Our tunnelling customers want a two-boom drilling jumbo with a service basket, and I'd like us to build one, about 60 a year. Crews use it for blast holes and for pipe umbrellas over bad ground, so they also have to get up to the crown to handle pipe. Everything lives in water, grit and rock dust.

The face is arched, up to 10.5 m wide and 7.5 m high at its extremes, and the feeds have to stay parallel as the booms move. Each drill needs at least 15 kW of percussion, 900 Nm on the rod and 18 kN of push, and a 3.8 m hole in one pass. Customers keep their T38 rods (4.92 m long) and 64 mm bits. Pipes of 114.3 and 139.7 mm must pass the feed's guides, with up to 100 kg of rod and pipe on each feed. The basket carries 510 kg, gets people to the face with its floor 6 m up, has guard rails to EN 280, and must come down even if all the main power is lost.

Sites give us 690 V three-phase, 168.5 kW connected, and water from a 38 mm hose. Between faces the rig drives itself, away from the mains: 1 in 7 ramps, turns of 6.5 m radius to the middle of the track, and 250 mm of ground clearance. The carrier can't be over 2.7 m wide with any supports drawn in, or 3.5 m high, and the whole rig has to stay under 29 t.

## Design

**What the face asks of the booms**

With the boom roots 780 mm either side of centre, a 10.5 m face asks for 4.5 m of sideways reach from each root. A feed that stays parallel gives little of that, so the boom must. At 45° of swing a fixed boom of 4.5 m reaches 780 + 4,800 × sin 45° + 703 = 4,880 mm, where 4,800 includes both joints and 703 is the rod's distance from the roll axis. That makes 9.8 m of width, which is too little. A fixed 6.1 m boom would reach, but couldn't draw back for travel and near holes. I take a 4.5 m boom with 1.6 m of telescope.

**A carrier that bends in the middle**

A rigid carrier with steered front wheels would be simpler. But for the front axle to turn at 6.5 m, its inner tyre would have to turn 47°. The tyre is 1,370 × 370 mm, so its corner would swing to about 400 mm from centre, into frame rails that reach out to 452. So the frame bends ±41° at a hinge 1,900 mm from the rear axle and 2,300 from the front. The rear axle then runs at (2.3 + 1.9 cos 41°)/sin 41° = 5.7 m and the front at 5.5 m.

Two 130 mm pins, 412 mm apart, form the hinge. Two 90/50 cylinders on 320 mm levers give 72 kNm when straight. The rear axle rocks ±8°, so all four wheels stay down.

A 115 kW diesel drives both axles, since the rig travels off the mains. In first gear the wheels pull 2,500 Nm × 22/0.685 m = 80 kN. A 29 t rig on 1 in 7, with 4% rolling resistance, needs 52 kN. Drilling is electric, which keeps diesel exhaust away from the crew at the face.

**Joints that hold the feed parallel**

One lift cylinder and one swing cylinder would be simpler. But the three loaded booms ask an estimated 540 kNm at full reach, about 180 each. With a boom 25° down that is still 163 kNm, and one 150 mm cylinder at 210 bar gives only 371 kN × 0.40 m = 148 kNm there. Two equal cylinders in a tripod share the lift, and swing the boom by opposite strokes. At full swing one does most of the work, and the pair is rated at 200 kNm.

The wrist is the same joint turned end for end. It undoes the lift first and the swing second, so equal and opposite angles keep the feed parallel. Both use a cast-steel cross link with bronze bushes.

Beyond the wrist, a bought rotary actuator rolls the feed through 360° with 20 kNm. A loaded feed of about 1.2 t, 530 mm off the axis, asks about 6 kNm. Dumped across the axis and fully back, it asks about 19, which is too near the 20 to count as shown. One 110 mm cylinder dumps the feed through 90° with 23 kNm.

**Telescopes that can be shimmed**

The drill boom is a 228.6 mm square tube in a 279.4 mm one, both 15.9 mm thick. Bronze pads 160 mm square guide it, still 870 mm apart at full stroke. Rolled tube varies, so each pad has a selected shim. The telescope cylinder pulls 124 kN.

The basket boom has two 2 m stages. With one, and the floor at 6 m, the basket's front reaches only 9.6 m ahead of the rear axle. With level booms, the retracted feeds end at 11.6 m. With two it reaches 12.2 m.

**A 4.2 m stroke on a 6 m beam**

A direct cylinder would be over 8.4 m long when extended. Instead a 63 mm cylinder moves 2.1 m, and two 10 mm ropes double that at the drill. At 140 bar it pushes 43.6 kN, so the drill gets 21.8 kN, less the friction of ropes and pads.

The beam is an aluminium extrusion with four V rails under stainless strips, and polyurethane pads run on them. The guides are bored 145 mm; their bushes come out to pass pipe.

**Blows, torque and oil**

The percussion piston's net area is 648 − 196 = 452 mm². At 210 bar over 31 mm it gives about 290 J, or 17 kW at 60 blows a second. A 480 Nm motor through a 35:16 gear gives 1,050 Nm.

At full torque and 210 rpm one drill takes 85 L/min for percussion, 73 for rotation and 4 for feed. That is 57 kW of oil, or 67 kW at 85% efficiency, so each drill has its own 75 kW motor. With an 11 kW water pump and a 7.5 kW compressor the motors total 168.5 kW.

**Standing still with the booms out**

Four jacks of 199 kN lift the rig. The front pair slides out to 3,040 mm spacing; the rear pair stands at 1,300. I estimate that the rig tips sideways at 315 to 380 kNm, so the controller stops the booms at 210. Until jacks and outriggers are set, the limit is 60 kNm and the telescopes stay in. One wrong sensor could tip the rig with people aloft. Safety against that is missed until a second, independent set can also stop the booms. Its sensors, its own controller and the valves that it shuts have to be worked out before release. The tipping moment has to be tested, and forward tipping with all three booms at full reach still has to be worked out.

The booms bolt to a tower of 32 mm plate. Its sides and buttresses stand on 780 mm of each frame rail.

**How 60 a year shapes the pieces**

Frames, lugs and brackets are laser- or plasma-cut S355, welded, with pin bores finished after welding. This needs no large tooling, but the lugs need room for a boring bar. There are 15 cross links in each rig, 900 a year, enough for sand-casting patterns; they have 2° of draft, and the largest have two cores. Pins are turned 42CrMo4, hardened and ground. The rear hoods are vacuum-formed ASA, so they are open shells. Drill housings are machined from bar and plate.

Axles, engine, gearbox, cylinders, pumps, electric motors, valves and bearings are bought.

**Hoses, cables and the way down**

The mains cable winds onto a reel with slip rings. Hose bundles slide through hangers on the booms. Thinner lines hang in loops, 1,200 mm deep on the drill booms, which the telescopes take up. Lines over the frame hinge lie in bights. Six input/output modules on a CAN bus keep the wiring short.

If the mains fail, the gearbox's pump feeds the boom valves. If the diesel is dead too, a 24 V pump lowers the basket, from a switch in the basket or the cabin.

**Assembly and service**

The frames are welded and painted first. Axles, engine and steering go in, then power packs, reel and cabin, then the basket boom and the drill booms from the root outward. Hoses are laid before the covers close. Upright boom pins draw out from above. A lock bar pins the two frames together for service.

**Check against the brief**

- Face width: met, 12.0 m with both booms at 45°.
- Face height: met, 2,050 + 6,100 × sin 70° + 170 + 703 = 8.65 m. This holds only within 15° of swing; at full swing the lift stops at 55°.
- Parallel feeds: met by the mirrored joints. Accuracy is to be tested.
- Percussion, torque and push: the first two are met by calculation at 17 kW and 1,050 Nm. The push isn't shown: friction and, drilling upward, the drill's weight may take only 3.8 of the 21.8 kN. If they take more, the feed cylinder needs a higher pressure. To be tested in rock.
- Hole per pass: met, 4.18 m.
- Rods, bits and pipes: met. The larger pipe has 5.3 mm of clearance in the guides.
- Load on the feed: 100 kg is met by calculation for the dump cylinder, but not yet for the roll actuator. With the feed rolled under, level and fully back, the drill's weight at the rear makes the lever about 1.6 m. The dump cylinder then has to pull an estimated 11.8 kN × 1.6 m = 18.9 kNm. A 100 mm bore would give only 18, so the cylinder has 110 mm, which pulls 158 kN × 0.148 m = 23 kNm. The roll actuator has only 20 for the same load, so the loaded feed has to be weighed before release, and a larger actuator chosen if it proves heavier. To be tested.
- Basket: floor height met, 8.0 m at most, and 12.2 m forward reach at 6 m. The rails' height is met at 1,115 mm, where EN 280 asks 1,100. Their strength, the 510 kg load and emergency lowering are to be tested.
- Supply: met for 690 V and the 38 mm water inlet. The motors alone fill the 168.5 kW, so the 24 V charger on top is a miss. The buyer has to be asked whether sites allow it; if not, the pack motors, which need only 67 of their 75 kW, must be rated lower.
- Ramp and turn: met by calculation, 80 kN and 5.7 m. Steering while standing is to be tested.
- Ground clearance: 297 mm under the belly's towing eye and 300 under the raised jacks, but on unloaded tyres. The 250 isn't shown until the tyre maker gives their squash under load; beyond 47 mm, the eye must sit higher, and beyond 50 the raised jacks too.
- Carrier size: met by the steelwork, 2,450 mm over the mudguards and 3,106 over the roof bolts. The hose loops beside the boom roots stand out to about 2.8 m, which misses the 2.7, and have to be tied in for travel. Before release, guides must hold them within 1,350 mm of the middle; their places, and the slack that full swing needs, have to be worked out. That is to be tried, as is stowing the feeds beside the basket.
- Mass: estimated at 26 t, within 29. Total and axle loads are to be weighed.
- Water, grit and dust: the telescopes have scrapers, the bushes are greased and the angle sensors are IP67. How long pads, bushes and seals last has to be found in wet grit.
- Volume: the processes suit 60 rigs a year; the welding and boring hours are still to be worked out.

The weak spots are the narrow rear jacks, which leave stability to the controller, and a root cylinder that needs an estimated 332 of its 371 kN in the worst pose, where its pressure has to be measured. The sheaves are only 13 rope diameters across, as the beam's channel has room for little more, so the ropes are wearing parts, and a test must set when to change them. If one breaks with the feed raised, the drill slides down the beam. That is a miss: before release the cradle needs a catch, and what trips it and how it grips the beam have to be worked out. The stroke has 380 mm to spare for it. The model still lacks this catch, the second set of sensors and the guides for the hose loops.

design.py (build123d, millimetres) builds the pieces and their assembly, and ends with product, the parts list, where each made piece names the folder of its shop programs. Part 1 of 7:

FILE: design.py
"""Two-boom tunnel drilling jumbo with service basket. x to the right, y forward from the rear axle, z up from the floor."""

import functools
import math
from contextlib import contextmanager
from typing import NamedTuple

from build123d import *


X, Y, Z = Vector(1, 0, 0), Vector(0, 1, 0), Vector(0, 0, 1)
SIDES = (-1, 1)

# Stock plate, in the mill's inch gauges
T2, T3, T5, T6, T8, T10, T13, T16, T19, T25, T32, T38 = 1.52, 3.04, 4.76, 6.35, 7.94, 9.53, 12.7, 15.88, 19.05, 25.4, 31.75, 38.1
# ISO metric coarse threads, their clearance holes, and the heads of ISO 4017 (across flats, height)
PITCH = {3: 0.5, 4: 0.7, 5: 0.8, 6: 1, 8: 1.25, 10: 1.5, 12: 1.75, 16: 2, 20: 2.5, 24: 3}
JIG = 7  # holes by which a large plate is screwed down for boring
SNIPE = 15  # a corner cut off to clear a weld
ROOT_GAP = 3  # of a butt weld in thick plate
CLEAR = {3: 3.4, 4: 4.5, 5: 5.5, 6: 6.6, 8: 9, 10: 11, 12: 13.5, 16: 17.5, 20: 22, 24: 25}
HEX_HEAD = {6: (10, 4), 8: (13, 5.3), 10: (16, 6.4), 12: (18, 7.5), 16: (24, 10), 20: (30, 12.5), 24: (36, 15)}

S355, S235, C45, ALLOY, CASE_STEEL = "structural steel S355", "mild steel S235", "steel C45", "alloy steel 42CrMo4", "case-hardening steel 16MnCr5"
STAINLESS, BRONZE, ALUMINIUM, EXTRUDED = "stainless steel 304", "phosphor bronze", "aluminium 6061-T6", "aluminium 6063-T6"
YELLOW, GREY, BLACK, PALE, BLUE, RED = "#e3a820 paint", "#454a57 paint", "#232427 paint", "#dcdcd8 paint", "#2c5a8c paint", "#b8281e paint"
ZINC, RUBBER = "zinc steel", "black rubber"


# ---------------------------------------------------------------- Sketches and features


class Nose(NamedTuple):
    """A circle that an outline wraps round."""

    x: float
    y: float
    r: float


def edges_round(points, closed=True):
    """Lines and arcs through corners (x, y), rounded corners (x, y, r) and noses."""
    spots, count, circles = [Vector(p[0], p[1]) for p in points], len(points), []
    sense = 1 + 1e6 * sum(spots[k - 1].cross(spots[k]).Z for k in range(count))
    for k, point in enumerate(points):
        before, after = (spots[k] - spots[k - 1]).normalized(), (spots[(k + 1) % count] - spots[k]).normalized()
        if isinstance(point, Nose) or len(point) == 2:
            circles.append((spots[k], math.copysign(point[2], sense) if len(point) > 2 else 0))
        else:
            circles.append((spots[k] + (after - before).normalized() * point[2] / math.sqrt((1 + before.dot(after)) / 2), math.copysign(point[2], before.cross(after).Z)))
    runs = []
    for (a, ra), (b, rb) in zip(circles, circles[1:] + circles[:closed]):
        heading = math.atan2((b - a).Y, (b - a).X) - math.asin((rb - ra) / (b - a).length)
        right = Vector(math.sin(heading), -math.cos(heading))
        runs.append((a + right * ra, b + right * rb, Z.cross(right)))
    edges = []
    for k, (start, end, way) in enumerate(runs):
        edges += [Edge.make_line(start, end)] if (end - start).length > 1e-4 else []
        if circles[(k + 1) % count][1]:
            edges.append(Edge.make_tangent_arc(end, way, runs[(k + 1) % len(runs)][0]))
    return edges


def outline(points):
    """A face inside the points; a number stands for a circle of that diameter."""
    face = Face(Wire.make_circle(points / 2) if isinstance(points, (int, float)) else Wire(edges_round(points)))
    return face if face.normal_at().Z > 0 else -face


def mirrored(half):
    """A whole outline from its right half."""
    return [*half, *[Nose(-p.x, p.y, p.r) if isinstance(p, Nose) else (-p[0], *p[1:]) for p in reversed(half) if p[0]]]


def rectangle(u0, u1, v0, v1, r=0):
    return [(u, v, r) if r else (u, v) for u, v in ((u0, v0), (u1, v0), (u1, v1), (u0, v1))]


def oblong(width, height, r=0):
    return rectangle(-width / 2, width / 2, -height / 2, height / 2, r)


def hexagon(flats):
    return ring_of(6, flats / math.cos(math.radians(30)))


def ring_of(count, diameter, start=0):
    return [(diameter / 2 * math.cos(a), diameter / 2 * math.sin(a)) for a in (math.radians(start + 360 * k / count) for k in range(count))]


def grid(us, vs):
    return [(u, v) for u in us for v in vs]


def shifted(centres, x, y):
    return [(u + x, v + y) for u, v in centres]


def both(size, middle=0):
    return middle - size, middle + size


def side(x, y=0, z=0):
    """A sketch stands fore and aft: its axes are y and z."""
    return Location(Plane((x, y, z), Y, X))


def across(y, x=0, z=0, hand=1):
    """A sketch stands across the rig: its axes are x and z; hand = -1 turns it over."""
    return Location(Plane((x, y, z), X * hand, -Y * hand))


def toward(point, way, x=None):
    """A place whose z runs along way."""
    way = Vector(way).normalized()
    return Location(Plane(Vector(point), x or (X if abs(way.X) < 0.9 else Y) - way * way.dot(X if abs(way.X) < 0.9 else Y), way))


def upright(start, end, z=0):
    """A sketch stands on the line between two points of the plan: its axes are along that line and z; it faces the line's right."""
    along = (Vector(*end) - Vector(*start)).normalized()
    return Location(Plane((*start, z), along, along.cross(Z)))


def prism(points, start, end, place=Location()):
    return Solid.extrude(outline(points), Z * (end - start)).moved(place * Pos(0, 0, start))


def block(xs, ys, zs, r=0):
    """A box between its faces, with upright edges rounded by r."""
    return prism(rectangle(*sorted(xs), *sorted(ys), r), *sorted(zs))


def bar(diameter, start, way, length):
    return Solid.make_cylinder(diameter / 2, length, Plane(Vector(start), z_dir=Vector(way)))


def spun(profile, place=Location()):
    """A solid of revolution about z, from points (diameter, z) or (diameter, z, corner radius)."""
    return Solid.revolve(Plane.XZ * outline([(p[0] / 2, *p[1:]) for p in profile]), 360, Axis.Z).moved(place)


def plate(thickness, edge, holes=None, windows=(), bores=()):
    """A flat piece about its middle plane. holes: {diameter: centres}; bores: further cutters."""
    rim, openings = outline(edge), [outline(w) for w in windows]
    with BuildPart() as piece:
        with BuildSketch():
            add(rim)
            for opening in openings:
                add(opening, mode=Mode.SUBTRACT)
            for diameter, centres in (holes or {}).items():
                with Locations(*centres):
                    Circle(diameter / 2, mode=Mode.SUBTRACT)
        extrude(amount=thickness / 2, both=True)
        if bores:
            add(list(bores), mode=Mode.SUBTRACT)
    return piece.part


def sheet_faces(thickness, radius, path):
    """Both faces of a bent wall: one follows the path and the other lies to its left. Radii are inside ones."""
    spots = [Vector(p[0], p[1]) for p in path]
    ways = [(b - a).normalized() for a, b in zip(spots, spots[1:])]
    near, far = [], []
    for point, spot, before, after in zip(path, spots, ways[:1] + ways, ways + ways[-1:]):
        turn, inner = before.cross(after).Z, point[2] if len(point) > 2 else radius
        other = spot + Z.cross(before + after) * thickness / (1 + before.dot(after))
        near.append((spot.X, spot.Y, inner + thickness * (turn > 0)) if abs(turn) > 1e-6 else (spot.X, spot.Y))
        far.append((other.X, other.Y, inner + thickness * (turn < 0)) if abs(turn) > 1e-6 else (other.X, other.Y))
    return near, far


def folded(thickness, radius, path, width, cuts=()):
    """Bent sheet, with z along its bends."""
    near, far = sheet_faces(thickness, radius, path)
    section = outline(near + far[::-1])
    with BuildPart() as piece:
        extrude(section, amount=width / 2, both=True)
        if cuts:
            add(list(cuts), mode=Mode.SUBTRACT)
    return piece.part


def rolled(thickness, diameter, angle, width):
    """A shell rolled about z, from the x axis on; diameter is the outside."""
    wall = Plane.XZ * outline(rectangle(diameter / 2 - thickness, diameter / 2, 0, width))
    with BuildPart() as piece:
        revolve(wall, Axis.Z, angle)
    return piece.part


def turned(profile, cuts=()):
    """A round piece about z, from points (diameter, z)."""
    section = Plane.XZ * outline([(p[0] / 2, *p[1:]) for p in profile])
    with BuildPart() as piece:
        revolve(section, Axis.Z)
        if cuts:
            add(list(cuts), mode=Mode.SUBTRACT)
    return piece.part


def sleeve(outer, bore, length, lead=1):
    """The profile of a ring with lead-in chamfers."""
    return [(bore + 2 * lead, 0), (outer - 2 * lead, 0), (outer, lead), (outer, length - lead), (outer - 2 * lead, length), (bore + 2 * lead, length), (bore, length - lead), (bore, lead)]


def box_tube(width, height, wall, length, cuts=()):
    """A hollow section along z; its corners have twice the wall as radius."""
    with BuildPart() as piece:
        with BuildSketch():
            RectangleRounded(width, height, 2 * wall)
            RectangleRounded(width - 2 * wall, height - 2 * wall, wall, mode=Mode.SUBTRACT)
        extrude(amount=length)
        if cuts:
            add(list(cuts), mode=Mode.SUBTRACT)
    return piece.part


def bent_tube(diameter, wall, path):
    """Tube (or rod, with no wall) bent in the xy plane through corners (x, y, centre-line radius)."""
    line = Wire(edges_round(path, closed=False))
    with BuildPart() as piece:
        with BuildSketch(Plane(line @ 0, z_dir=line % 0)):
            Circle(diameter / 2)
            if wall:
                Circle(diameter / 2 - wall, mode=Mode.SUBTRACT)
        sweep(path=line)
    return piece.part


def unit(solids, cuts=()):
    """The outside of a bought unit."""
    with BuildPart() as piece:
        add(list(solids))
        if cuts:
            add(list(cuts), mode=Mode.SUBTRACT)
    return piece.part


def drilled(diameter, centres, start, end, place=Location()):
    """Cutters along the z of place, at centres in its plane."""
    return [bar(diameter, (u, v, start), Z, end - start).moved(place) for u, v in centres]


def round_holes(part):
    """The whole cylindrical holes of a piece: diameter and the centres of both ends."""
    found = []
    for face in part.faces().filter_by(GeomType.CYLINDER):
        if (axis := face.axis_of_rotation) is None or not face.radius:
            continue
        spot = face.position_at(0.5, 0.5)
        reach = [(Vector(v) - axis.position).dot(axis.direction) for v in face.vertices()]
        if face.normal_at(spot).dot(spot - axis.position) < 0 and face.area > 1.5 * math.pi * face.radius * (max(reach) - min(reach)):
            found.append((round(2 * face.radius, 3), axis.position + axis.direction * min(reach), axis.position + axis.direction * max(reach)))
    return found


# ---------------------------------------------------------------- The parts list and the way things are put together

PIECES, PLACES, BODIES, MODULES = {}, {}, {}, {}
JOINS, JOINTS, STOPS, LOOPS, COUPLES, DRIVES, CABLES, FLOWS, TOOLS, ORDER = [], [], [], [], [], [], [], [], [], []
OPEN_GROUPS = [ORDER]


def listed(name, function, entry):
    make = functools.cache(function)
    make.title, make.entry = name, entry
    return make


def title_of(function):
    return function.__name__[5:].replace("_", " ").capitalize()


def made(material, finish, **more):
    """Marks a piece that the shop makes."""
    return lambda function: listed(title_of(function), function, {"folder": function.__name__[5:], "material": material, "finish": finish, **more})


def bought(name, finish, kg=None, material=S235, **more):
    """Marks a piece that is sold as a unit; its holes at a thread's diameter are tapped."""
    return lambda function: listed(title_of(function), function, {"bought": name, "finish": finish, "material": material, **({"grams": kg * 1000} if kg else {}), **more})


@functools.cache
def hexagon_bolt(size, length):
    """Every bolt and screw is of grade 8.8 or better, and is set with thread locker."""

    def make_bolt():
        flats, head = HEX_HEAD[size]
        with BuildPart() as piece:
            with BuildSketch():
                RegularPolygon(flats / 2, 6, major_radius=False)
            extrude(amount=head)
            Cylinder(size / 2, length, align=(Align.CENTER, Align.CENTER, Align.MAX))
        return piece.part

    return listed(f"Bolt M{size}x{length}", make_bolt, {"bought": f"ISO4017 M{size}x{length}"})


@functools.cache
def cap_screw(size, length):
    def make_screw():
        with BuildPart() as piece:
            Cylinder({3: 5.5, 4: 7, 5: 8.5, 6: 10, 8: 13, 10: 16, 12: 18, 16: 24}[size] / 2, size, align=(Align.CENTER, Align.CENTER, Align.MIN))
            Cylinder(size / 2, length, align=(Align.CENTER, Align.CENTER, Align.MAX))
            with BuildSketch(Plane.XY.offset(size)):
                RegularPolygon(0.4 * size, 6, major_radius=False)
            extrude(amount=-size / 2, mode=Mode.SUBTRACT)
        return piece.part

    return listed(f"Screw M{size}x{length}", make_screw, {"bought": f"ISO4762 M{size}x{length}"})


make_set_screw = listed("Set screw", lambda: unit([bar(12, (0, 0, 0), -Z, 12)]), {"bought": "ISO4026 M12x12"})


@functools.cache
def hexagon_nut(size):
    def make_nut():
        return unit([prism(hexagon(HEX_HEAD[size][0]), 0, {6: 5.2, 12: 10.8, 16: 14.8}[size])], [bar(size, -Z, Z, size + 2)])

    return listed(f"Nut M{size}", make_nut, {"bought": f"ISO4032 M{size}"})


@functools.cache
def grommet(hole, length):
    """It is pushed into a hole in a plate until its flange meets the face."""

    def make_grommet():
        return turned([(hole - 9, -length), (hole - 1, -length), (hole + 0.3, 2 - length), (hole + 0.3, 0), (hole + 12, 0), (hole + 12, 3), (hole - 9, 3)])

    return listed(f"Grommet {hole}x{length}", make_grommet, {"bought": f"ribbed push-in cable grommet {hole} x {length}", "finish": RUBBER, "material": "rubber CR"})


class Link:

    def __init__(self, name, frame=Location()):
        self.name, self.frame = name, frame
        BODIES.setdefault(name, [])

    def at(self, place):
        return Link(self.name, self.frame * place)

    def point(self, spot=(0, 0, 0)):
        return (self.frame * Pos(*spot)).position

    def way(self, direction):
        return self.point(direction) - self.point()

    def put(self, make, place=Location(), way=Z, **joins):
        """Adds a copy with its joins (weld=..., press=...). It comes from way: a direction, a list of moves from its place outward, or "wound"."""
        if make.title not in PIECES:
            PIECES[make.title], PLACES[make.title] = dict(make.entry), (make, [])
            if "bought" in make.entry and "material" in make.entry:
                taps = [{"male": False, "d": d, "pitch": PITCH[d], "from": a, "to": b} for d, a, b in round_holes(make()) if d in PITCH]
                PIECES[make.title]["threads"] = make.entry.get("threads", []) + taps
        PLACES[make.title][1].append(self.frame * place)
        name = f"{make.title}-{len(PLACES[make.title][1])}"
        BODIES[self.name].append(name)
        for kind, others in joins.items():
            JOINS.extend([name, other, kind] for other in ([others] if isinstance(others, str) else others))
        OPEN_GROUPS[-1].append({"put": [name], **self.coming(way)})
        return name

    def coming(self, way):
        if isinstance(way, str):
            return {"in_place": way}
        return {"path": [self.way(move) for move in way]} if isinstance(way, list) else {"from": self.way(way)}

    @contextmanager
    def aside(self, name, way=Z):
        """What is put inside is built aside, and then comes from way as a group."""
        OPEN_GROUPS.append(steps := [])
        yield
        OPEN_GROUPS.pop()
        OPEN_GROUPS[-1] += [{"group": name, "steps": steps}, {"put": ["@" + name], **self.coming(way)}]

    def bolts(self, size, length, place, centres, kind=hexagon_bolt, then=(), spread=0):
        """Bolts whose heads bear on the plane of place, at centres in that plane. Drawn out, they go on by the moves then, or one by one outward by spread."""
        seat, out, middle = self.at(place), Z * (length + 3), sum((Vector(*centre) for centre in centres), Vector()) / len(centres)
        if spread:
            return [seat.put(kind(size, length), Pos(u, v), [out, (Vector(u, v) - middle).normalized() * spread]) for u, v in centres]
        way = [out, *map(Link(self.name, place.inverse()).way, then)] if then else Z
        with together():
            return [seat.put(kind(size, length), Pos(u, v), way) for u, v in centres]

    def joint(self, name, kind, parent, axis, span=None, **more):
        """Hangs this body on its parent, at this frame's origin."""
        JOINTS.append({"name": name, "type": kind, "on": parent.name, "moves": self.name, "at": self.point(), "axis": self.way(axis), **({"range": list(span)} if span else {}), **more})
        return self

    def hinged(self, name, place, axis, span=None, **more):
        return Link(name, self.frame * place).joint(name, "hinge", self, axis, span, **more)

    def sliding(self, name, place, axis, span=None, **more):
        return Link(name, self.frame * place).joint(name, "slide", self, axis, span, **more)


@contextmanager
def together():
    """What is put inside goes in at one step, the way of the first."""
    OPEN_GROUPS.append(steps := [])
    yield
    OPEN_GROUPS.pop()
    OPEN_GROUPS[-1].append({**steps[0], "put": [name for step in steps for name in step["put"]]})


def drive(link, by, rated, speed, **more):
    """A drive rated at 210 bar; its relief valve allows a fifth more, and its holding valve is the brake."""
    DRIVES.append({"joint": link.name, "by": list(by), "rated": rated, "peak": round(1.2 * rated), "speed": speed, "brake": True, **more})


def line(diameter, *stations, finish=RUBBER):
    """A hose or cable through stations (link, point, direction)."""
    CABLES.append({"d": diameter, "finish": finish, "through": [[link.name, link.point(spot), link.way(Vector(way).normalized())] for link, spot, way in stations]})


@functools.cache
def corners(title):
    box = PLACES[title][0]().bounding_box(optimal=False)
    return [Pos(x, y, z) for x in (box.min.X, box.max.X) for y in (box.min.Y, box.max.Y) for z in (box.min.Z, box.max.Z)]


def with_travel(steps):
    """Gives each straight move its travel, the length of what is put and a finger's breadth; returns the corners of all."""
    groups, there = {}, []
    for step in steps:
        if "group" in step:
            groups["@" + step["group"]] = with_travel(step["steps"])
            continue
        spots = []
        for name in step["put"]:
            title, _, number = name.rpartition("-")
            spots += groups.get(name) or [(PLACES[title][1][int(number) - 1] * corner).position for corner in corners(title)]
        if "from" in step:
            step["from"] = step["from"].normalized()
            along = [spot.dot(step["from"]) for spot in spots]
            step["travel"] = round(max(along) - min(along)) + 20
        there += spots
    return there


def copies(title):
    make, places = PLACES[title]
    return [place * make() for place in places]


# ---------------------------------------------------------------- Pins, bushes and cylinders

HINGE_PIN, MAIN_PIN, ROOT_PIN, PIN = 130, 70, 60, 45
PIN_PLAY, END_PLAY, PIN_FLANGE, KEEPER, THRUST, NIPPLE = 0.1, 0.5, 10, 10, 5, 10
EYE_WIDTH, EYE_RADIUS, EYE_LUG_REACH = 100, 48, 75
LUG_SPREAD = EYE_WIDTH / 2 + END_PLAY + T19 / 2


def keeper_reach(diameter):
    return diameter / 2 + 13


def keepers(diameter):
    """The bolts through a pin's flange."""
    ring = ring_of(8, 2 * keeper_reach(diameter))
    return {HINGE_PIN: ring[1::2], MAIN_PIN: ring[3:6:2]}.get(diameter, [(-keeper_reach(diameter), 0)])


def pin_holes(diameter, x=0, y=0):
    """A pin's bore, and the tapped holes of its keeper bolts."""
    return {diameter: [(x, y)], KEEPER: shifted(keepers(diameter), x, y)}


def flanged_pin(diameter, length):
    shank, flange = diameter - PIN_PLAY, diameter + 49
    profile = [(0, -length), (shank - 4, -length), (shank, 2 - length), (shank, -3), (shank - 1, -3), (shank - 1, 0), (flange, 0), (flange, PIN_FLANGE - 1), (flange - 2, PIN_FLANGE), (0, PIN_FLANGE)]
    return turned(profile, drilled(CLEAR[KEEPER], keepers(diameter), -1, PIN_FLANGE + 1))


def fit_pin(link, make, centre, way, ahead, half, diameter=PIN, keeper=25, then=()):
    """Pushes a pin in from way until its flange meets the face at half, and bolts it; ahead points away from the keeper. Drawn out, it goes on by the moves then."""
    place = toward(Vector(centre) + Vector(way) * half, way, Vector(ahead))
    name = link.put(make, place, [Vector(way) * (2 * half + 15), *then] if then else way)
    link.bolts(KEEPER, keeper, place * Pos(0, 0, PIN_FLANGE), keepers(diameter))
    return name


@made(ALLOY, ZINC)
def make_eye_pin():
    return flanged_pin(PIN, 151)


def fit_eye_pin(link, centre, way, ahead):
    return fit_pin(link, make_eye_pin, centre, way, ahead, LUG_SPREAD + T19 / 2)


@made(S355, YELLOW)
def make_eye_lug():
    return plate(T19, [(-EYE_LUG_REACH, -60), Nose(0, 0, EYE_RADIUS), (-EYE_LUG_REACH, 60)], pin_holes(PIN))


def weld_lugs(link, make, centre, axis, ahead, base, spread=LUG_SPREAD):
    """A pair of lugs for a pin along axis; ahead points away from what they stand on."""
    return [link.put(make, toward(Vector(centre) + Vector(axis) * s * spread, axis, Vector(ahead)), ahead, weld=base) for s in SIDES]


def plain_bush(bore, outer, length):
    return turned(sleeve(outer + 0.06, bore, length, 0.6))


def flanged_bush(bore, seat, length, flange):
    """Down from the face that its flange lies on. The flange takes the thrust; grease that is pressed out past it keeps grit away. Its bore is turned over size by what the press fit closes it."""
    outer, bore, lead = seat + 0.08, bore + 0.07, 0.6
    return turned([(bore + 2 * lead, -length), (outer - 2 * lead, -length), (outer, lead - length), (outer, -3), (outer - 1, -3), (outer - 1, 0), (flange, 0), (flange, THRUST - lead), (flange - 2 * lead, THRUST),
                   (bore + 2 * lead, THRUST), (bore, THRUST - lead), (bore, lead - length)])


@bought("grease nipple DIN 71412 A M10 x 1.5", ZINC, threads=[{"male": True, "d": NIPPLE, "pitch": PITCH[NIPPLE], "from": [0, 0, 0], "to": [0, 0, -7]}])
def make_grease_nipple():
    return unit([spun([(0, -7), (NIPPLE, -7), (NIPPLE, 0), (5.5, 0), (5.5, 7), (6.5, 8.5), (4, 11), (0, 11)]), prism(hexagon(11), 0, 4)])


def grease_holes(places, depth):
    return [bar(NIPPLE, Z, -Z, depth + 1).moved(place) for place in places]


class Ram(NamedTuple):
    """A cylinder: bore, barrel and rod diameters, length between pins when closed, stroke, and the widths of its eyes. A stop tube lengthens the barrel against buckling."""

    bore: float
    outer: float
    rod: float
    closed: float
    stroke: float
    base: float = EYE_WIDTH
    tip: float = EYE_WIDTH
    tripod: bool = False
    stop_tube: bool = False
    pin: float = PIN

    @property
    def floor(self):
        return self.pin + (70 if self.tripod else 35)

    def title(self, use, valve="counterbalance valve"):
        return f"hydraulic {use} cylinder {self.bore}/{self.rod} x {self.stroke}, 210 bar, with sealed and greased eyes, {'stop tube, ' * self.stop_tube}{valve}"


PISTON, SPHERICAL = 45, {PIN: (76, 32), ROOT_PIN: (100, 40)}  # ball and ring width of a spherical bearing


def ram_barrel(ram, valve_block=True):
    """Along y from its pin; a tripod cylinder ends in a fork. Without a block, its valve is a cartridge in the cap."""
    cap, end = ram.floor - 28, ram.closed - 130 if ram.stop_tube else ram.floor + ram.stroke + 2 * PISTON
    eye = [(cap + 1, 3 - ram.pin), (cap + 1, ram.pin - 3), Nose(0, 0, ram.pin)]
    half = LUG_SPREAD + T19 / 2 if ram.tripod else ram.base / 2
    solids = [spun([(0, cap), (ram.outer - 12, cap), (ram.outer, cap + 6), (ram.outer, end - 50), (ram.outer + 6, end - 50), (ram.outer + 6, end), (0, end)], toward((0, 0, 0), Y)), prism(eye, -half, half, side(0))]
    solids += [block(both(28), (cap + 40, cap + 150), (-ram.outer / 2 - 32, -ram.bore / 2 - 2)), bar(16, (0, cap + 140, -ram.outer / 2 - 12), Y, end - cap - 200), block(both(14), (end - 85, end - 55), (-ram.outer / 2 - 24, -ram.bore / 2 - 2))] if valve_block else []
    cuts = [bar(ram.bore, Y * ram.floor, Y, ram.stroke + PISTON), bar(ram.rod + 0.2, Y * ram.floor, Y, end), bar(ram.pin, -X * 200, X, 400)]
    if ram.tripod:
        cuts += [block(both(EYE_WIDTH / 2 + END_PLAY), both(ram.pin + 17), both(ram.pin + 17)), *drilled(KEEPER, [(keeper_reach(ram.pin), 0)], -100, 100, side(0))]
    return unit(solids, cuts)


def ram_rod(ram):
    """Back along y from its pin; a tripod cylinder ends in a spherical bearing."""
    ball, ring = SPHERICAL[ram.pin]
    radius, half, neck = (ball / 2 + 20, ring / 2, ball / 2 + 32) if ram.tripod else (ram.pin, ram.tip / 2, 30)
    solids = [bar(ram.bore - 0.2, Y * (ram.floor - ram.closed), Y, PISTON), bar(ram.rod, Y * (ram.floor - ram.closed), Y, ram.closed - ram.floor - neck)]
    solids.append(prism([(-neck - 10, -0.36 * ram.rod), Nose(0, 0, radius), (-neck - 10, 0.36 * ram.rod)] if ram.tripod else 2 * radius, -half, half, side(0)))
    return unit(solids, [Solid.make_sphere(ball / 2 + 0.1).moved(side(0)) if ram.tripod else bar(ram.pin, -X * 200, X, 400)])


def ram_ball(ram):
    return unit([Solid.make_sphere(SPHERICAL[ram.pin][0] / 2), bar(ram.pin + 11, -Z * ram.tip / 2, Z, ram.tip)], [bar(ram.pin, -Z * 200, Z, 400)])


def aimed(start, end, axis):
    """The place of a barrel: x along its pin, y toward the rod's pin."""
    along = (Vector(end) - Vector(start)).normalized()
    return Location(Plane(Vector(start), Vector(axis), Vector(axis).cross(along)))


def swinging_ram(name, ram, makes, base, start, tip, end, axis, way, swing=60):
    """A cylinder that swings on a pin of base and works on a pin of tip; all places are in base's frame."""
    length = (Vector(end) - Vector(start)).length
    barrel = base.hinged(name + " barrel", aimed(start, end, axis), X, (-swing, swing))
    rod = barrel.sliding(name + " rod", Pos(0, length, 0), Y, (ram.closed - length, ram.closed + ram.stroke - length))
    LOOPS.append({"between": [rod.name, tip.name], "at": rod.point(), "axis": rod.way(X)})
    with together():
        names = barrel.put(makes[0]), rod.put(makes[1])
    OPEN_GROUPS[-1][-1] = {"put": list(names), **base.coming(way)}
    return names


def straight_ram(makes, base, start, tip, end, axis, way):
    """A cylinder inside a telescope; all places are in base's frame."""
    place = aimed(start, end, axis)
    with together():
        names = base.put(makes[0], place, way), Link(tip.name, base.frame).put(makes[1], place * Pos(0, (Vector(end) - Vector(start)).length, 0))
    return names


def ram_stops(link, span, names):
    STOPS.extend({"joint": link.name, "at": end, "between": list(names)} for end in span)


# ---------------------------------------------------------------- Tripod: a cross link and two cylinders on a plate


class Cross(NamedTuple):
    """A cross link: diameter and length of its bosses, their distance, and the diameter and depth of its bushes' seats."""

    boss: float
    length: float
    offset: float
    seat: float
    depth: float


class Tripod(NamedTuple):
    """Where the cylinders stand on the plate (aside, below) and where they meet the tube (along, under); each stands on a cross link between two lugs."""

    aside: float
    below: float
    along: float
    under: float
    tube: float
    ram: Ram
    cross: Cross
    lug: float
    rib: float

    @property
    def nose(self):
        return self.ram.pin + 10

    @property
    def half(self):
        return EYE_WIDTH / 2 + END_PLAY + self.lug


OUTER_TUBE, INNER_TUBE, THIRD_TUBE, TUBE_WALL = 279.4, 228.6, 177.8, T16
MAIN_CROSS, ROOT_CROSS, SMALL_CROSS = Cross(150, 170, 150, 80, 60), Cross(115, EYE_WIDTH - 2 * THRUST, 125, 70, 39), Cross(90, EYE_WIDTH - 2 * THRUST, 110, 55, 39)
MAIN_GAP = MAIN_CROSS.length / 2 + THRUST + END_PLAY
MAIN_HALF, SWING_HALF = MAIN_GAP + T25, MAIN_GAP + T38
LUG_REACH, CHEEK_REACH, RAM_LUG_REACH, MAIN_NOSE, RIB_BACK, GUSSET_X, GUSSET_TOP = 130, 205, 280, 85, 32, 79, 230
TUBE_START = CHEEK_REACH + T25
CROSS_CORE, CROSS_DRAFT = 72, 2
SENSOR_SCREWS, SENSOR_DOG = [(0, -56), (0, 56)], 14
# A root cylinder gives 371 kN and a wrist cylinder 165 kN: the drives' ratings hold for a level boom at full swing, where one cylinder does most of the work.
# At full swing the controller keeps the lift between -25 (the basket's -15) and 55 degrees, where the barrels clear tube
ROOT = Tripod(225, 480, 1850, 290, OUTER_TUBE, Ram(150, 172, 80, 1380, 1000, tip=129.6, tripod=True, pin=ROOT_PIN), ROOT_CROSS, T38, T13)
WRIST = Tripod(170, 320, 1500, 250, INNER_TUBE, Ram(100, 116, 50, 1130, 740, tip=104.2, tripod=True), SMALL_CROSS, T25, T10)


def cross_blank(cross, stock=0):
    """The casting, parted at z = 0, with stock on its four ends."""
    half, lean = cross.length / 2 + stock, math.tan(math.radians(CROSS_DRAFT))
    width, height = 0.36 * cross.boss, 0.32 * cross.boss
    web = mirrored([(0, -height), (width - lean * height, -height, 8), (width, 0), (width - lean * height, height, 8), (0, height)])
    top = cross.boss - 2 * lean * half
    with BuildPart() as piece:
        add(spun([(0, -half), (top, -half), (cross.boss, 0), (top, half), (0, half)], Rot(0, 0, -90)))
        add(bar(cross.boss, (-half, cross.offset, 0), X, 2 * half))
        add(prism([p for p in web if p[0]], -cross.offset, 0, across(0)))
    return piece.part


def cross_nipples(cross):
    """One in each boss, between its two bushes."""
    way = Y.rotate(Axis.Z, -60)
    return [toward(way * cross.boss / 2, way), toward((0, cross.offset, -cross.boss / 2), -Z)]


@made("cast steel", YELLOW)
def make_main_cross():
    half, seat, floor = MAIN_CROSS.length / 2, MAIN_CROSS.seat, MAIN_CROSS.length / 2 - MAIN_CROSS.depth
    upper = [(CROSS_CORE, floor), (seat, floor), (seat, half + 1), (0, half + 1)]
    bore = [(d, -z) for d, z in reversed(upper)] + upper
    dogs = [bar(SENSOR_DOG, (0, MAIN_CROSS.offset, 44), Z, 40), *[bar(SENSOR_DOG, X * s * 44, X * s, 40) for s in SIDES]]
    return unit([cross_blank(MAIN_CROSS)], [spun(bore), spun(bore, side(0, MAIN_CROSS.offset)), *dogs, *grease_holes(cross_nipples(MAIN_CROSS), MAIN_CROSS.boss / 2)])


def foot_cross(cross):
    return unit([cross_blank(cross)], [bar(cross.seat, -Z * 60, Z, 120), bar(cross.seat, (-60, cross.offset, 0), X, 120), *grease_holes(cross_nipples(cross), cross.boss / 2)])


@made("cast steel", YELLOW)
def make_root_cross():
    return foot_cross(ROOT_CROSS)


@made("cast steel", YELLOW)
def make_small_cross():
    return foot_cross(SMALL_CROSS)


@made(BRONZE, "bronze")
def make_main_bush():
    return flanged_bush(MAIN_PIN, MAIN_CROSS.seat, MAIN_CROSS.depth - 1, 113)


@made(BRONZE, "bronze")
def make_root_bush():
    return flanged_bush(ROOT_PIN, ROOT_CROSS.seat, ROOT_CROSS.depth, 100)


@made(BRONZE, "bronze")
def make_small_bush():
    return flanged_bush(PIN, SMALL_CROSS.seat, SMALL_CROSS.depth, 75)


@made(ALLOY, ZINC)
def make_main_pin():
    return flanged_pin(MAIN_PIN, 231)


@made(ALLOY, ZINC)
def make_swing_pin():
    return flanged_pin(MAIN_PIN, 257)


@made(ALLOY, ZINC)
def make_root_foot_pin():
    return flanged_pin(ROOT_PIN, 177)


@made(ALLOY, ZINC)
def make_root_fork_pin():
    return flanged_pin(ROOT_PIN, 139)


@made(ALLOY, ZINC)
def make_root_saddle_pin():
    return flanged_pin(ROOT_PIN, 317)


def main_lug(thickness, reach, root):
    return plate(thickness, [(-reach, -root), Nose(0, 0, MAIN_NOSE), (-reach, root)], pin_holes(MAIN_PIN) | {6: SENSOR_SCREWS})


@made(S355, YELLOW)
def make_swing_lug():
    return main_lug(T38, LUG_REACH, 135)


@made(S355, YELLOW)
def make_swing_gusset():
    return plate(T19, [(-LUG_REACH, SWING_HALF), (0, SWING_HALF), (0, SWING_HALF + 12), (12 - LUG_REACH, GUSSET_TOP), (-LUG_REACH, GUSSET_TOP)])


@made(S355, YELLOW)
def make_fork_cheek():
    return main_lug(T25, CHEEK_REACH, 110)


def foot_lug(tripod):
    return plate(tripod.lug, [(-RAM_LUG_REACH, -tripod.nose), Nose(0, 0, tripod.nose), (-RAM_LUG_REACH, tripod.nose)], pin_holes(tripod.ram.pin))


def foot_rib(tripod):
    """One on each edge of a pair of lugs carries the upright part of the cylinder's force to the plate."""
    low, high = both(tripod.half + 8, -tripod.below)
    front, top = RAM_LUG_REACH - LUG_REACH - RIB_BACK, -SWING_HALF - 15
    return plate(tripod.rib, [(-LUG_REACH, low), (front, low, 8), (front, high, 8), (25 - LUG_REACH, top, 8), (-LUG_REACH, top)])


@made(S355, YELLOW)
def make_ram_lug():
    return foot_lug(ROOT)


@made(S355, YELLOW)
def make_support_rib():
    return foot_rib(ROOT)


@made(S355, YELLOW)
def make_wrist_lug():
    return foot_lug(WRIST)


@made(S355, YELLOW)
def make_wrist_rib():
    return foot_rib(WRIST)


SADDLE_JIG, RAKED_JIG = grid([-120], (-50, 120)), grid([-115], (-230, -90))


def saddle_plate(top, ahead):
    """Its x runs from the tube toward the pin, its y along the tube."""
    corner = [12] * (top > 200)
    return plate(T19, [(-top, -85, *corner), Nose(0, 0, ROOT_PIN + 15), (-top, ahead, *corner)], pin_holes(ROOT_PIN) | {JIG: SADDLE_JIG})


def raked_saddle_plate(top):
    """Its foot stands nearer the wrist than its pin, so that the outer tube's mouth runs in under the pin."""
    corner, tube = [12] * (top > 200), INNER_TUBE / 2 - WRIST.under
    return plate(T19, [(-top, -290, *corner), (tube + 12, -290), (-55, -180, 60), (50, -85, 60), Nose(0, 0, 56), (-58, -50), (-top, -50, *corner)], pin_holes(PIN) | {JIG: RAKED_JIG})


@made(S355, YELLOW)
def make_root_saddle_cheek():
    return saddle_plate(ROOT.under + 70, 380)


@made(S355, YELLOW)
def make_root_saddle_web():
    return saddle_plate(ROOT.under - OUTER_TUBE / 2, 300)


@made(S355, YELLOW)
def make_wrist_saddle_cheek():
    return raked_saddle_plate(WRIST.under + 20)


@made(S355, YELLOW)
def make_wrist_saddle_web():
    return raked_saddle_plate(WRIST.under - INNER_TUBE / 2)


@bought(ROOT.ram.title("tripod"), BLACK, 78)
def make_root_barrel():
    return ram_barrel(ROOT.ram)


@bought(ROOT.ram.title("tripod"), "chrome", 54)
def make_root_rod():
    return ram_rod(ROOT.ram)


@bought(ROOT.ram.title("tripod"), "steel")
def make_root_ball():
    return ram_ball(ROOT.ram)


@bought(WRIST.ram.title("tripod"), YELLOW, 30)
def make_wrist_barrel():
    return ram_barrel(WRIST.ram)


@bought(WRIST.ram.title("tripod"), "chrome", 19)
def make_wrist_rod():
    return ram_rod(WRIST.ram)


@bought(WRIST.ram.title("tripod"), "steel")
def make_wrist_ball():
    return ram_ball(WRIST.ram)


ANGLE_SENSOR = "absolute angle sensor with lever, 24 V, output 0 to 10 V, IP67"


@bought(ANGLE_SENSOR, BLACK, 0.9)
def make_angle_sensor():
    return unit([block(both(26), both(68), (0, 8), 14), bar(62, (0, 0, 0), Z, 42), bar(15, (-28, 0, 24), -X, 18)], [bar(14.1, Z * 16, Z, 30), bar(24.2, Z * 15, Z, 8), *drilled(CLEAR[6], SENSOR_SCREWS, -1, 9)])


@bought(ANGLE_SENSOR, ZINC, 0.3)
def make_sensor_lever():
    reach = MAIN_CROSS.offset
    return unit([bar(14, Z * 16, Z, 30), bar(24, Z * 15.1, Z, 7.8), prism([Nose(0, 0, 14), Nose(reach, 0, 11)], 44, 50), bar(SENSOR_DOG + 0.03, (reach, 0, 46), -Z, MAIN_HALF)])


def fit_sensor(lugs, cross, cross_name, place, lever_place):
    """The housing goes on a lug, and the dog of its lever into the cross link."""
    with together():
        lugs.at(place).put(make_angle_sensor)
        cross.put(make_sensor_lever, lever_place, press=cross_name)
    lugs.at(place).bolts(6, 20, Pos(0, 0, 8), SENSOR_SCREWS, then=[Z * 45])


def weld_plate_lugs(base, tripod, plate_name, lug, rib):
    for s, swing_lug in zip(SIDES, weld_lugs(base, make_swing_lug, (0, 0, 0), Z, Y, plate_name, MAIN_GAP + T38 / 2)):
        for x in both(GUSSET_X) if tripod is ROOT else ():
            base.put(make_swing_gusset, Rot(0, 90 - 90 * s, 0) * side(x), Y, weld=[plate_name, swing_lug])
    for x in both(tripod.aside):
        lugs = weld_lugs(base, lug, (x, RAM_LUG_REACH - LUG_REACH, -tripod.below), Z, Y, plate_name, tripod.half - tripod.lug / 2)
        for s in SIDES:
            base.put(rib, side(x + s * (tripod.nose + tripod.rib / 2)), Y, weld=[plate_name, *lugs])


def weld_tube_end(arm, tripod, tube, end_plate, cheek, web):
    """End plate, fork and saddle, on a tube that runs along y from the fork's pin."""
    end = arm.put(end_plate, across(CHEEK_REACH + T25 / 2), -Y, weld=tube)
    weld_lugs(arm, make_fork_cheek, (0, 0, 0), X, -Y, end, MAIN_GAP + T25 / 2)
    arm.put(web, toward((0, tripod.along, -tripod.under), X, -Z), -Z, weld=tube)
    for s in SIDES:
        arm.put(cheek, toward((s * (tripod.tube + T19) / 2, tripod.along, -tripod.under), X, -Z), X * s, weld=tube)
    return end


def bush_cross(link, cross, make, bush, up):
    """A cross link with its four bushes, and its nipples toward up."""
    link = link.at(Rot(0, 90 + 90 * up.Z, 0))
    name = link.put(make)
    for centre, axis in ((Vector(), Z), (Y * cross.offset, X)):
        for s in SIDES:
            link.put(bush, toward(centre + axis * s * cross.length / 2, axis * s), axis * s, press=name)
    for place in cross_nipples(cross):
        link.at(place).put(make_grease_nipple)
    return name


def fit_main_cross(cross, way, up):
    with cross.aside(cross.name + " cross", way):
        return bush_cross(cross, MAIN_CROSS, make_main_cross, make_main_bush, up)


def fit_swing_pin(base, cross, cross_name, up):
    """The pin goes in from above and hangs on its flange; the sensor sits underneath."""
    fit_pin(base, make_swing_pin, (0, 0, 0), up, Y, SWING_HALF, MAIN_PIN)
    under = toward(-up * SWING_HALF, -up, Y)
    fit_sensor(base, cross, cross_name, under, under)


def fit_lift_pin(arm, cross, cross_name, s):
    fit_pin(arm, make_main_pin, (0, 0, 0), X * s, -Y, MAIN_HALF, MAIN_PIN)
    fit_sensor(arm, cross, cross_name, toward(-X * s * MAIN_HALF, -X * s, -Y), toward((-s * MAIN_HALF, MAIN_CROSS.offset, 0), -X * s, -Y))


def fit_tripod_rams(name, base, boom_cross, arm, tripod, makes, link_makes, pins, hand, up, low=False):
    """Two cylinders, each from a small cross link on the plate to a spherical bearing in the saddle. Low ones lie between the buttresses, close over the frame's nose."""
    ram, (foot_pin, fork_pin, saddle_pin), pairs = tripod.ram, pins, []
    for s, which in zip(SIDES, "AB"):
        foot = Vector(s * tripod.aside, RAM_LUG_REACH - LUG_REACH, -tripod.below)
        seat = Vector(s * (tripod.tube + T19) / 4, tripod.along, -tripod.under)
        aim = (base.frame.inverse() * Pos(arm.point(seat))).position - foot
        level = math.hypot(aim.X, aim.Y) - tripod.cross.offset
        length, swing, lift = math.hypot(level, aim.Z), math.degrees(math.atan2(-aim.X, aim.Y)), math.degrees(math.atan2(aim.Z, level))
        cross = base.hinged(f"{name} cross {which}", Pos(foot) * Rot(0, 0, swing), Z, (-70 - swing, 70 - swing))
        barrel = cross.hinged(f"{name} barrel {which}", Pos(0, tripod.cross.offset, 0) * Rot(lift, 0, 0), X, (-35 - lift, 85 - lift))
        rod = barrel.sliding(f"{name} rod {which}", Pos(0, length, 0), Y, (ram.closed - length, ram.closed + ram.stroke - length))
        LOOPS.append({"between": [rod.name, arm.name], "at": rod.point(), "axis": arm.way(X), "type": "ball"})
        with boom_cross.aside(f"{name} cylinder {which}", [Y * 130, -Z * 80, Y * 500 - Z * 150] if low else [Y * 130, -Z * 150, Y * 500]):
            bush_cross(cross, tripod.cross, *link_makes, up)
            with together():
                pairs.append((barrel.put(makes[0], way=Y), rod.put(makes[1])))
                arm.put(makes[2], side(*seat))
            fit_pin(barrel, fork_pin, (0, 0, 0), X * s, -Y, LUG_SPREAD + T19 / 2, ram.pin)
        fit_pin(base, foot_pin, foot, up, Y, tripod.half, ram.pin, then=[Y * 120, X * s * 1100 + Z * 110] if low else ())
        line(16, (base, (s * 40, 20 - LUG_REACH, -tripod.below - 40), (0, 1, -1)), (base, (s * 55, 60, -tripod.below - 130), Y), (cross, (-s * 130, 190, -130), Y),
             (barrel, (-s * 28, ram.floor + 70, -ram.outer / 2 - 20), X * s))
    fit_pin(arm, saddle_pin, (0, tripod.along, -tripod.under), X * hand, -Z, tripod.tube / 2 + T19, ram.pin)
    return pairs


# ---------------------------------------------------------------- Telescope: square tubes on bronze pads

# The tubes are used as rolled, to 1% of their size: the shim under each pad is picked, up to 5 thick, for 0.5 of play at the tightest place of the stroke, and changed as the pad wears.
# The pads' tracks are left bare and are greased
PAD, PAD_SHIM, PAD_SIZE, PAD_BACK, TAIL_PAD_AT, EYE_PLAY = T6, 2.66, 160, 95, 85, 8
PAD_STUB, PAD_STUBS, STUB_RISE, PAD_NIPPLE = 25, grid(both(36), [0]), 7.5, (0, 42)
STUB_SEAT, GREASE_SLOT = PAD_STUB - 0.03, oblong(16, 110, 7)
KEEPER_HEAD, KEEPER_FLANGE, KEEPER_BOLTS = 64, 11, grid([0], both(23))
MOUTH_BOLTS = [hole for stub in PAD_STUBS for hole in shifted(KEEPER_BOLTS, *stub)]
COLLAR, SCRAPER_BOLT, BOOM_GROMMET = 42, 70, 60


def eye_inside(size):
    return round(size - 2 * TUBE_WALL - EYE_PLAY)


def around(centre_y, half):
    """The four faces of a tube that runs along y: places with z outward and x along the tube. A pair for centre_y places top and bottom, and the sides."""
    ys = centre_y if isinstance(centre_y, tuple) else (centre_y, centre_y)
    return [toward(Y * y + way * half, way, Y) for y, way in zip(2 * ys, (Z, X, -Z, -X))]


def pad_nipples(size, end, track):
    """Over the mouth pads' slots, and at track over those of the tail pads that run inside."""
    return [place * Pos(*PAD_NIPPLE) for y in (end - PAD_BACK, track) for place in around(y, size / 2)]


def arm_tube(size, start, end, pins=(), tail=None, track=None, taps=()):
    """Along z from its rear end, with y downward. pins, tail (its pads) and track (the pads of the tube inside it) are places along the arm; taps are further cutters in the arm's frame."""
    upright_frame = Rot(90, 0, 0) * Pos(0, -start, 0)
    cuts = [cut for y in pins for d, centres in pin_holes(PIN, y).items() for cut in drilled(d, centres, -size, size, side(0))] + list(taps)
    on_faces = lambda diameter, centres, at: [cut for place in around(at, size / 2) for cut in drilled(diameter, centres, -TUBE_WALL - 1, 1, place)]
    if track:
        cuts += on_faces(PAD_STUB, PAD_STUBS, end - PAD_BACK) + on_faces(8, MOUTH_BOLTS, end - PAD_BACK) + grease_holes(pad_nipples(size, end, track), TUBE_WALL + 1)
    if tail:
        cuts += on_faces(STUB_SEAT, PAD_STUBS, tail)
    return box_tube(size, size, TUBE_WALL, end - start, [cut.moved(upright_frame) for cut in cuts])


@made(BRONZE, "bronze")
def make_wear_pad():
    """It is as wide as the tube's flat, and so bears near the corners; its slot spreads the grease."""
    return plate(PAD, oblong(PAD_SIZE, PAD_SIZE, 10), {STUB_SEAT: PAD_STUBS}, [GREASE_SLOT])


@made(S235, ZINC)
def make_pad_shim():
    return plate(PAD_SHIM, oblong(PAD_SIZE, PAD_SIZE, 10), {PAD_STUB + 0.2: PAD_STUBS}, [GREASE_SLOT])


@made(C45, ZINC)
def make_pad_keeper():
    """Its stub reaches through the tube's wall and the shim into a mouth pad, and takes the drag."""
    stub, tip = PAD_STUB - 0.2, -round(TUBE_WALL + STUB_RISE)
    profile = [(0, tip), (stub - 1, tip), (stub, tip + 0.5), (stub, -3), (stub - 1, -3), (stub - 1, 0), (KEEPER_HEAD, 0), (KEEPER_HEAD, KEEPER_FLANGE - 1), (KEEPER_HEAD - 2, KEEPER_FLANGE), (0, KEEPER_FLANGE)]
    return turned(profile, drilled(CLEAR[8], KEEPER_BOLTS, -1, KEEPER_FLANGE + 1))


@bought("flush grease nipple M10 x 1.5, slotted", ZINC, threads=[{"male": True, "d": NIPPLE, "pitch": PITCH[NIPPLE], "from": [0, 0, 0], "to": [0, 0, -10]}])
def make_flush_nipple():
    return turned([(0, -10), (NIPPLE, -10), (NIPPLE, 0), (7, 0), (2, -2.5), (0, -2.5)], [block(both(6), both(0.6), (-1.5, 1))])


def collar(size):
    return plate(T19, oblong(size + 2 * COLLAR, size + 2 * COLLAR, 60), {8: grid(both(SCRAPER_BOLT), both(size / 2 + COLLAR / 2))}, [oblong(size + 0.3, size + 0.3, 2 * TUBE_WALL)])


@made(S355, YELLOW)
def make_outer_collar():
    return collar(OUTER_TUBE)


@made("rubber NBR", RUBBER)
def make_scraper():
    outer, inner = OUTER_TUBE / 2 + COLLAR - 4, INNER_TUBE / 2 + 0.2
    return plate(T6, mirrored([(inner, inner, 2 * TUBE_WALL), (inner, 0.5), (outer, 0.5), (outer, outer, 56)]), {CLEAR[8]: grid(both(SCRAPER_BOLT), [OUTER_TUBE / 2 + COLLAR / 2])})


def press_tail_pads(arm, tube, size, at):
    for face in map(arm.at, around(at, size / 2)):
        with together():
            dowels = [face.put(dowel("Tail dowel", PAD_STUB, 22), Pos(u, v, STUB_RISE - 22), press=tube) for u, v in PAD_STUBS]
        face.put(make_pad_shim, Pos(0, 0, PAD_SHIM / 2))
        face.put(make_wear_pad, Pos(0, 0, PAD_SHIM + PAD / 2), press=dowels)


def close_mouth(arm, size, end, track):
    for face in map(arm.at, around(end - PAD_BACK, size / 2)):
        for make, depth in ((make_wear_pad, PAD_SHIM + PAD / 2), (make_pad_shim, PAD_SHIM / 2)):
            face.put(make, Pos(0, 0, -TUBE_WALL - depth), [X * (PAD_BACK + PAD_SIZE / 2 + 5), Z * 80])
        for stub in PAD_STUBS:
            face.put(make_pad_keeper, Pos(*stub))
        face.bolts(8, 25, Pos(0, 0, KEEPER_FLANGE), MOUTH_BOLTS)
    for place in pad_nipples(size, end, track):
        arm.at(place).put(make_flush_nipple)
    if size == OUTER_TUBE:
        for s in SIDES:
            place = toward(Y * (end + T6 / 2), Y, X * -s)
            arm.at(place).put(make_scraper, way=Y)
            arm.bolts(8, 16, place * Pos(0, 0, T6 / 2), grid(both(SCRAPER_BOLT), [size / 2 + COLLAR / 2]))


@made(ALLOY, ZINC)
def make_outer_tube_pin():
    return flanged_pin(PIN, 279)


@made(ALLOY, ZINC)
def make_inner_tube_pin():
    return flanged_pin(PIN, 228)


@made(S355, YELLOW)
def make_outer_end_plate():
    return plate(T25, oblong(OUTER_TUBE + 24, OUTER_TUBE + 24, 42), {BOOM_GROMMET: [(0, 0)]})


@made(S235, YELLOW)
def make_hose_hanger():
    return plate(T13, mirrored([(75, 0), (60, 40), (60, 182, 56)]), windows=[rectangle(-44, 44, 13, 166, 40)])


SUPPORT_BOLTS = [*grid(both(255), (140, -60, -290)), *grid(both(90), [-540])]


@made(S355, YELLOW)
def make_support_plate():
    return plate(T38, mirrored([(310, -600, 20), (310, 190, 50), (130, GUSSET_TOP + 5, 20), (45, GUSSET_TOP + 5, 10), (45, 175, 30)]), {CLEAR[24]: SUPPORT_BOLTS})


def boom_root(name, carrier, at, swing, lift, swings, lifts):
    """Bolts on a support plate and hangs a cross link in it; gives the plate's frame, the link and the arm."""
    base = carrier.at(Pos(at))
    with base.aside(name + " support", Y):
        weld_plate_lugs(base, ROOT, base.put(make_support_plate, across(-LUG_REACH - T38 / 2)), make_ram_lug, make_support_rib)
    base.bolts(24, 65, toward(-Y * LUG_REACH, Y, -X), SUPPORT_BOLTS, then=[Y * 380])
    cross = base.hinged(name + " swing", Rot(0, 0, swing), Z, (swings[0] - swing, swings[1] - swing))
    arm = cross.hinged(name + " lift", Pos(0, MAIN_CROSS.offset, 0) * Rot(lift, 0, 0), X, (lifts[0] - lift, lifts[1] - lift))
    cross_name = fit_main_cross(cross, Y, Z)
    fit_swing_pin(base, cross, cross_name, Z)
    return base, cross, cross_name, arm

def power_root(name, base, cross, cross_name, arm, hand, low=False):
    fit_lift_pin(arm, cross, cross_name, hand)
    first, second = fit_tripod_rams(name + " root", base, cross, arm, ROOT, (make_root_barrel, make_root_rod, make_root_ball), (make_root_cross, make_root_bush),
                                    (make_root_foot_pin, make_root_fork_pin, make_root_saddle_pin), hand, Z, low)
    # Both cylinders work both axes: together they lift, against each other they swing. Each axis names one of them
    drive(cross, first, 70000, 8, **{"with": arm.name})
    drive(arm, second, 200000, 8, **{"with": cross.name})


# ---------------------------------------------------------------- Input/output module on the CAN bus

CASE, CASE_EARS, CASE_FOOT, CASE_WALL, LEDGE_Z, WELL, BOSS = (260, 130, 46), 300, 6, 12, 14, 194, (8, 16)
MODULE_BOLTS, LID_SCREWS, BOARD_SCREWS = grid(both(140), both(45)), grid(both(124), both(45)) + grid([0], both(59)), grid((-106, 0, 106), both(41))
GASKET, SQUEEZED = 1.5, 1.2
BOARD, SOCKET_XS, SOCKET_Z = (224, 94, 2), (-90, -58, -26, 32, 74), 33
SUPPLY, BUS, SENSORS, COILS = 0, 1, 2, (3, 4)  # the sockets: L-coded for 16 A, 5 poles, 17 poles, and twice 12 poles for eight coils and four commons


def case_rooms():
    """The room over the board, and under it two wells with a passage between the middle bosses."""
    half = CASE[1] / 2 - CASE_WALL
    wells = [rectangle(*sorted((s * BOSS[0] / 2, s * WELL / 2)), -half, half, 9) for s in SIDES]
    return oblong(CASE[0] - 2 * CASE_WALL, 2 * half, 9), *wells, oblong(30, 2 * (half - BOSS[1]), 9)


@made(ALUMINIUM, "aluminium")
def make_module_case():
    length, width, height = CASE
    foot, walls, (room, *wells) = outline(oblong(CASE_EARS, width, 10)), outline(oblong(length, width, 10)), map(outline, case_rooms())
    with BuildPart() as piece:
        extrude(foot, amount=CASE_FOOT)
        extrude(walls, amount=height)
        extrude(Pos(0, 0, LEDGE_Z) * room, amount=height, mode=Mode.SUBTRACT)
        for well in wells:
            extrude(Pos(0, 0, CASE_FOOT) * well, amount=height, mode=Mode.SUBTRACT)
        add([*drilled(CLEAR[5], MODULE_BOLTS, -1, 7), *drilled(5, LID_SCREWS, height - 12, height), *drilled(3, BOARD_SCREWS, LEDGE_Z - 8, LEDGE_Z)], mode=Mode.SUBTRACT)
        add([bar(16, (x, -width / 2, SOCKET_Z), Y, CASE_WALL + 1) for x in SOCKET_XS], mode=Mode.SUBTRACT)
    return piece.part


@made("FR4", "green")
def make_module_board():
    rim = outline(oblong(*BOARD[:2], 4))
    with BuildPart() as piece:
        extrude(rim, amount=BOARD[2])
        add(drilled(3.2, BOARD_SCREWS, -1, 3), mode=Mode.SUBTRACT)
    return piece.part


@made("rubber NBR", RUBBER)
def make_module_gasket():
    return plate(GASKET, oblong(*CASE[:2], 10), {CLEAR[5]: LID_SCREWS}, [case_rooms()[0]])


@made("aluminium 5052-H32", "aluminium")
def make_module_lid():
    return plate(T3, oblong(*CASE[:2], 10), {CLEAR[5]: LID_SCREWS})


@bought("keyed M12 panel socket with leads, M16 x 1.5, IP67", "nickel", 0.02, threads=[{"male": True, "d": 16, "pitch": 1.5, "from": [0, 0, 0], "to": [0, 0, -10]}])
def make_panel_socket():
    return unit([bar(16, -Z * 10, Z, 10), prism(hexagon(19), 0, 5), bar(15, Z * 5, Z, 10)], [bar(11, Z * 6, Z, 10)])


def fit_module(name, link, way=Z):
    _, width, height = CASE
    with link.aside(name, way):
        link.put(make_module_case)
        link.put(make_module_board, Pos(0, 0, LEDGE_Z))
        link.bolts(3, 8, Pos(0, 0, LEDGE_Z + BOARD[2]), BOARD_SCREWS, cap_screw)
        with together():
            for x in SOCKET_XS:
                link.put(make_panel_socket, toward((x, -width / 2, SOCKET_Z), -Y), -Y)
                line(4, (link, (x, 10 - width / 2, SOCKET_Z), Y), (link, (x, -36, LEDGE_Z + 6), (0, 1, -1)), finish="#c03020 plastic")
        link.put(make_module_gasket, Pos(0, 0, height + SQUEEZED / 2))
        link.put(make_module_lid, Pos(0, 0, height + SQUEEZED + T3 / 2))
        link.bolts(5, 12, Pos(0, 0, height + SQUEEZED + T3), LID_SCREWS, cap_screw)
    link.bolts(5, 12, Pos(0, 0, CASE_FOOT), MODULE_BOLTS, cap_screw, then=[Z * (height + T3)])
    MODULES[name] = link


def socket(name, k):
    """Where a cable leaves socket k of a module."""
    return MODULES[name], (SOCKET_XS[k], -CASE[1] / 2 - 15, SOCKET_Z), -Y


def plug(name, k):
    link, spot, way = socket(name, k)
    return link, spot, -way


# ---------------------------------------------------------------- Rock drill: 18 kW at 60 Hz

HOUSING, HEAD, HEAD_HALF, DRILL_HEIGHT, DRILL_FOOT = 165.1, 37.5, 90, 155, 22
CYLINDER_LENGTH, INTERMEDIATE_LENGTH, FRONT_HEAD_LENGTH, FRONT_FLANGE = 323, 150, 170, 73
CYLINDER_Y = HEAD
INTERMEDIATE_Y = CYLINDER_Y + CYLINDER_LENGTH
GEAR_HOUSING_Y = INTERMEDIATE_Y + INTERMEDIATE_LENGTH
GEAR_COVER_Y = GEAR_HOUSING_Y + HEAD
FRONT_HEAD_Y = GEAR_COVER_Y + HEAD
SIDE_BOLTS, FOOT_BOLT, MOTOR_BOLTS, HEAD_JIG = grid(both(64), both(64)), 114, both(63), grid(both(50), [-138])
HOLLOW_DOWEL, DOWEL_DEPTH, DOWELLED = 21, 9, SIDE_BOLTS[::3]  # round two side bolts in each joint, they keep the bores in line
MODULE, GEAR_TEETH, PINION_TEETH, TOOTH_SHIFT, BACKLASH, GEAR_WIDTH = 4, 35, 16, 0.3, 0.3, 24
GEAR_CENTRES, GEAR_Y, GEAR_POCKET = MODULE * (GEAR_TEETH + PINION_TEETH) / 2, GEAR_HOUSING_Y + 12.75, 25.5
TAIL, STEM, NOSE, LAND, CHAMBER, CHAMBER_LENGTH, GUIDE_PLAY, LAND_PLAY = 32, 40, 36, 43, 60, 20, 0.04, 0.08
GUIDE_SEAT, GUIDE_LENGTH, SEAL_LENGTH, LEAK_RING, TAIL_END, PISTON_ROOM = 70, 50, 35, 8, 55, 45
GUIDE_PRESS, GUIDE_CLOSURE = 0.04, 0.03  # the press fit closes a guide by no more than its bore is turned over size, which leaves the piston its whole play
VALVE, VALVE_LENGTH, VALVE_HEIGHT, VALVE_STROKE, VALVE_PLUG, BIAS_PIN = 20.5, 198, 57, 22, 22, 10
BEARING_BORE, BEARING_OUTER, BEARING_WIDTH, CUP_WIDTH = 75, 115, 25, 19  # ISO 355 32015
CARRIER, CARRIER_LENGTH, SHIM = 130, 37, 0.5  # the shim is chosen for 0.05 of end play
JOURNAL, NEEDLE_OUTER, NEEDLE_WIDTHS = 35, 42, (12, 20)  # ISO 3245 HK 3512 and HK 3520
DAMPER_TAIL, DAMPER_HEAD, DAMPER_STEP, DAMPER_STROKE = 88, 100, 68, 10
FRONT_MOUTH, FRONT_BORE, STOP_RING, FLUSHING_HEAD, SHANK_GUIDE = 82, 80, 20, 55, 32
SHANK, SHANK_FLATS, DRIVER_FLATS, SHAFT_FLATS = 38, 45, 53.975, 22.225  # T38 shank
SHANK_FLOAT, THRUST_SLEEVE = 6, 47  # a blow drives the shank 1.3 forward
STRIKE_Y, SHANK_END, ROD_LENGTH, THREAD_LENGTH = 530, 950, 4920, 80
CORD, GROOVE_WIDTH, GROOVE_DEPTH, VALVE_LEAD = 3, 4, 2.4, 1.25  # O-rings, squeezed by a fifth

# Percussion, 210 bar and 85 L/min. The front chamber (196 mm2) always holds pressure; the spool joins the rear chamber (648 mm2) to
# pressure or return, for 290 J over a stroke of 31. After SIGNAL_ON of its way back the front land opens the signal hole to pressure, which
# throws the spool rearward, and the oil turns the piston round 14 short of the back head; SIGNAL_OFF before the blow the piston's groove
# drains that hole, and the pressure on the bias pin throws the spool forward. What leaks through the guides is drained ahead of the seals.
# Oiled air enters the intermediate, follows the piston to the thrust sleeve and driver, and leaves through the bearings and the gears.
RETURN_Z, REAR_CHAMBER_Z, PRESSURE_Z, DRAIN_Z, SIGNAL_Z, FRONT_CHAMBER_Z, AIR_Z = 50, 95.5, 132, 160, 192, 228, 16
SIGNAL_HOLE, SIGNAL_ON, SIGNAL_OFF = 6, 17, 7
GUIDE_END, LEAK_Z = SEAL_LENGTH + GUIDE_LENGTH, SEAL_LENGTH + LEAK_RING / 2
DAMPER_Z, WATER_Z = DAMPER_STEP + DAMPER_STROKE / 2, STOP_RING + FLUSHING_HEAD / 2
PORT_PITCH, PORT_DEPTH, BANJO_HEIGHT = {20: 1.5, 10: 1}, 13, 20  # ISO 6149 ports


class Port(NamedTuple):
    """A tapped port in a housing's face: its side, its place along the drill, its thread, and the passage under it with its depth."""

    way: Vector
    z: float
    thread: int
    passage: float
    depth: float


TO_AXIS, TO_VALVE = HOUSING / 2, HOUSING / 2 - VALVE_HEIGHT
CYLINDER_PORTS = [Port(Y, RETURN_Z, 20, 18.5, TO_VALVE), Port(Y, REAR_CHAMBER_Z, 20, 18.5, TO_AXIS), Port(Y, PRESSURE_Z, 20, 18.5, TO_VALVE), Port(Y, SIGNAL_Z, 10, SIGNAL_HOLE, TO_AXIS),
                  *[Port(way, FRONT_CHAMBER_Z, 20, 18.5, TO_AXIS) for way in (X, Y, -X)], *[Port(way, z, 20, 8, TO_AXIS) for way in (X, -X) for z in (LEAK_Z, DRAIN_Z)], Port(Y, CYLINDER_LENGTH - LEAK_Z, 20, 8, TO_AXIS)]
INTERMEDIATE_PORTS = [Port(Y, AIR_Z, 20, 8, TO_AXIS), *[Port(way, DAMPER_Z, 20, 8, TO_AXIS) for way in (X, Y, -X)]]
FRONT_HEAD_PORTS = [Port(Y, WATER_Z, 20, 13, TO_AXIS)]
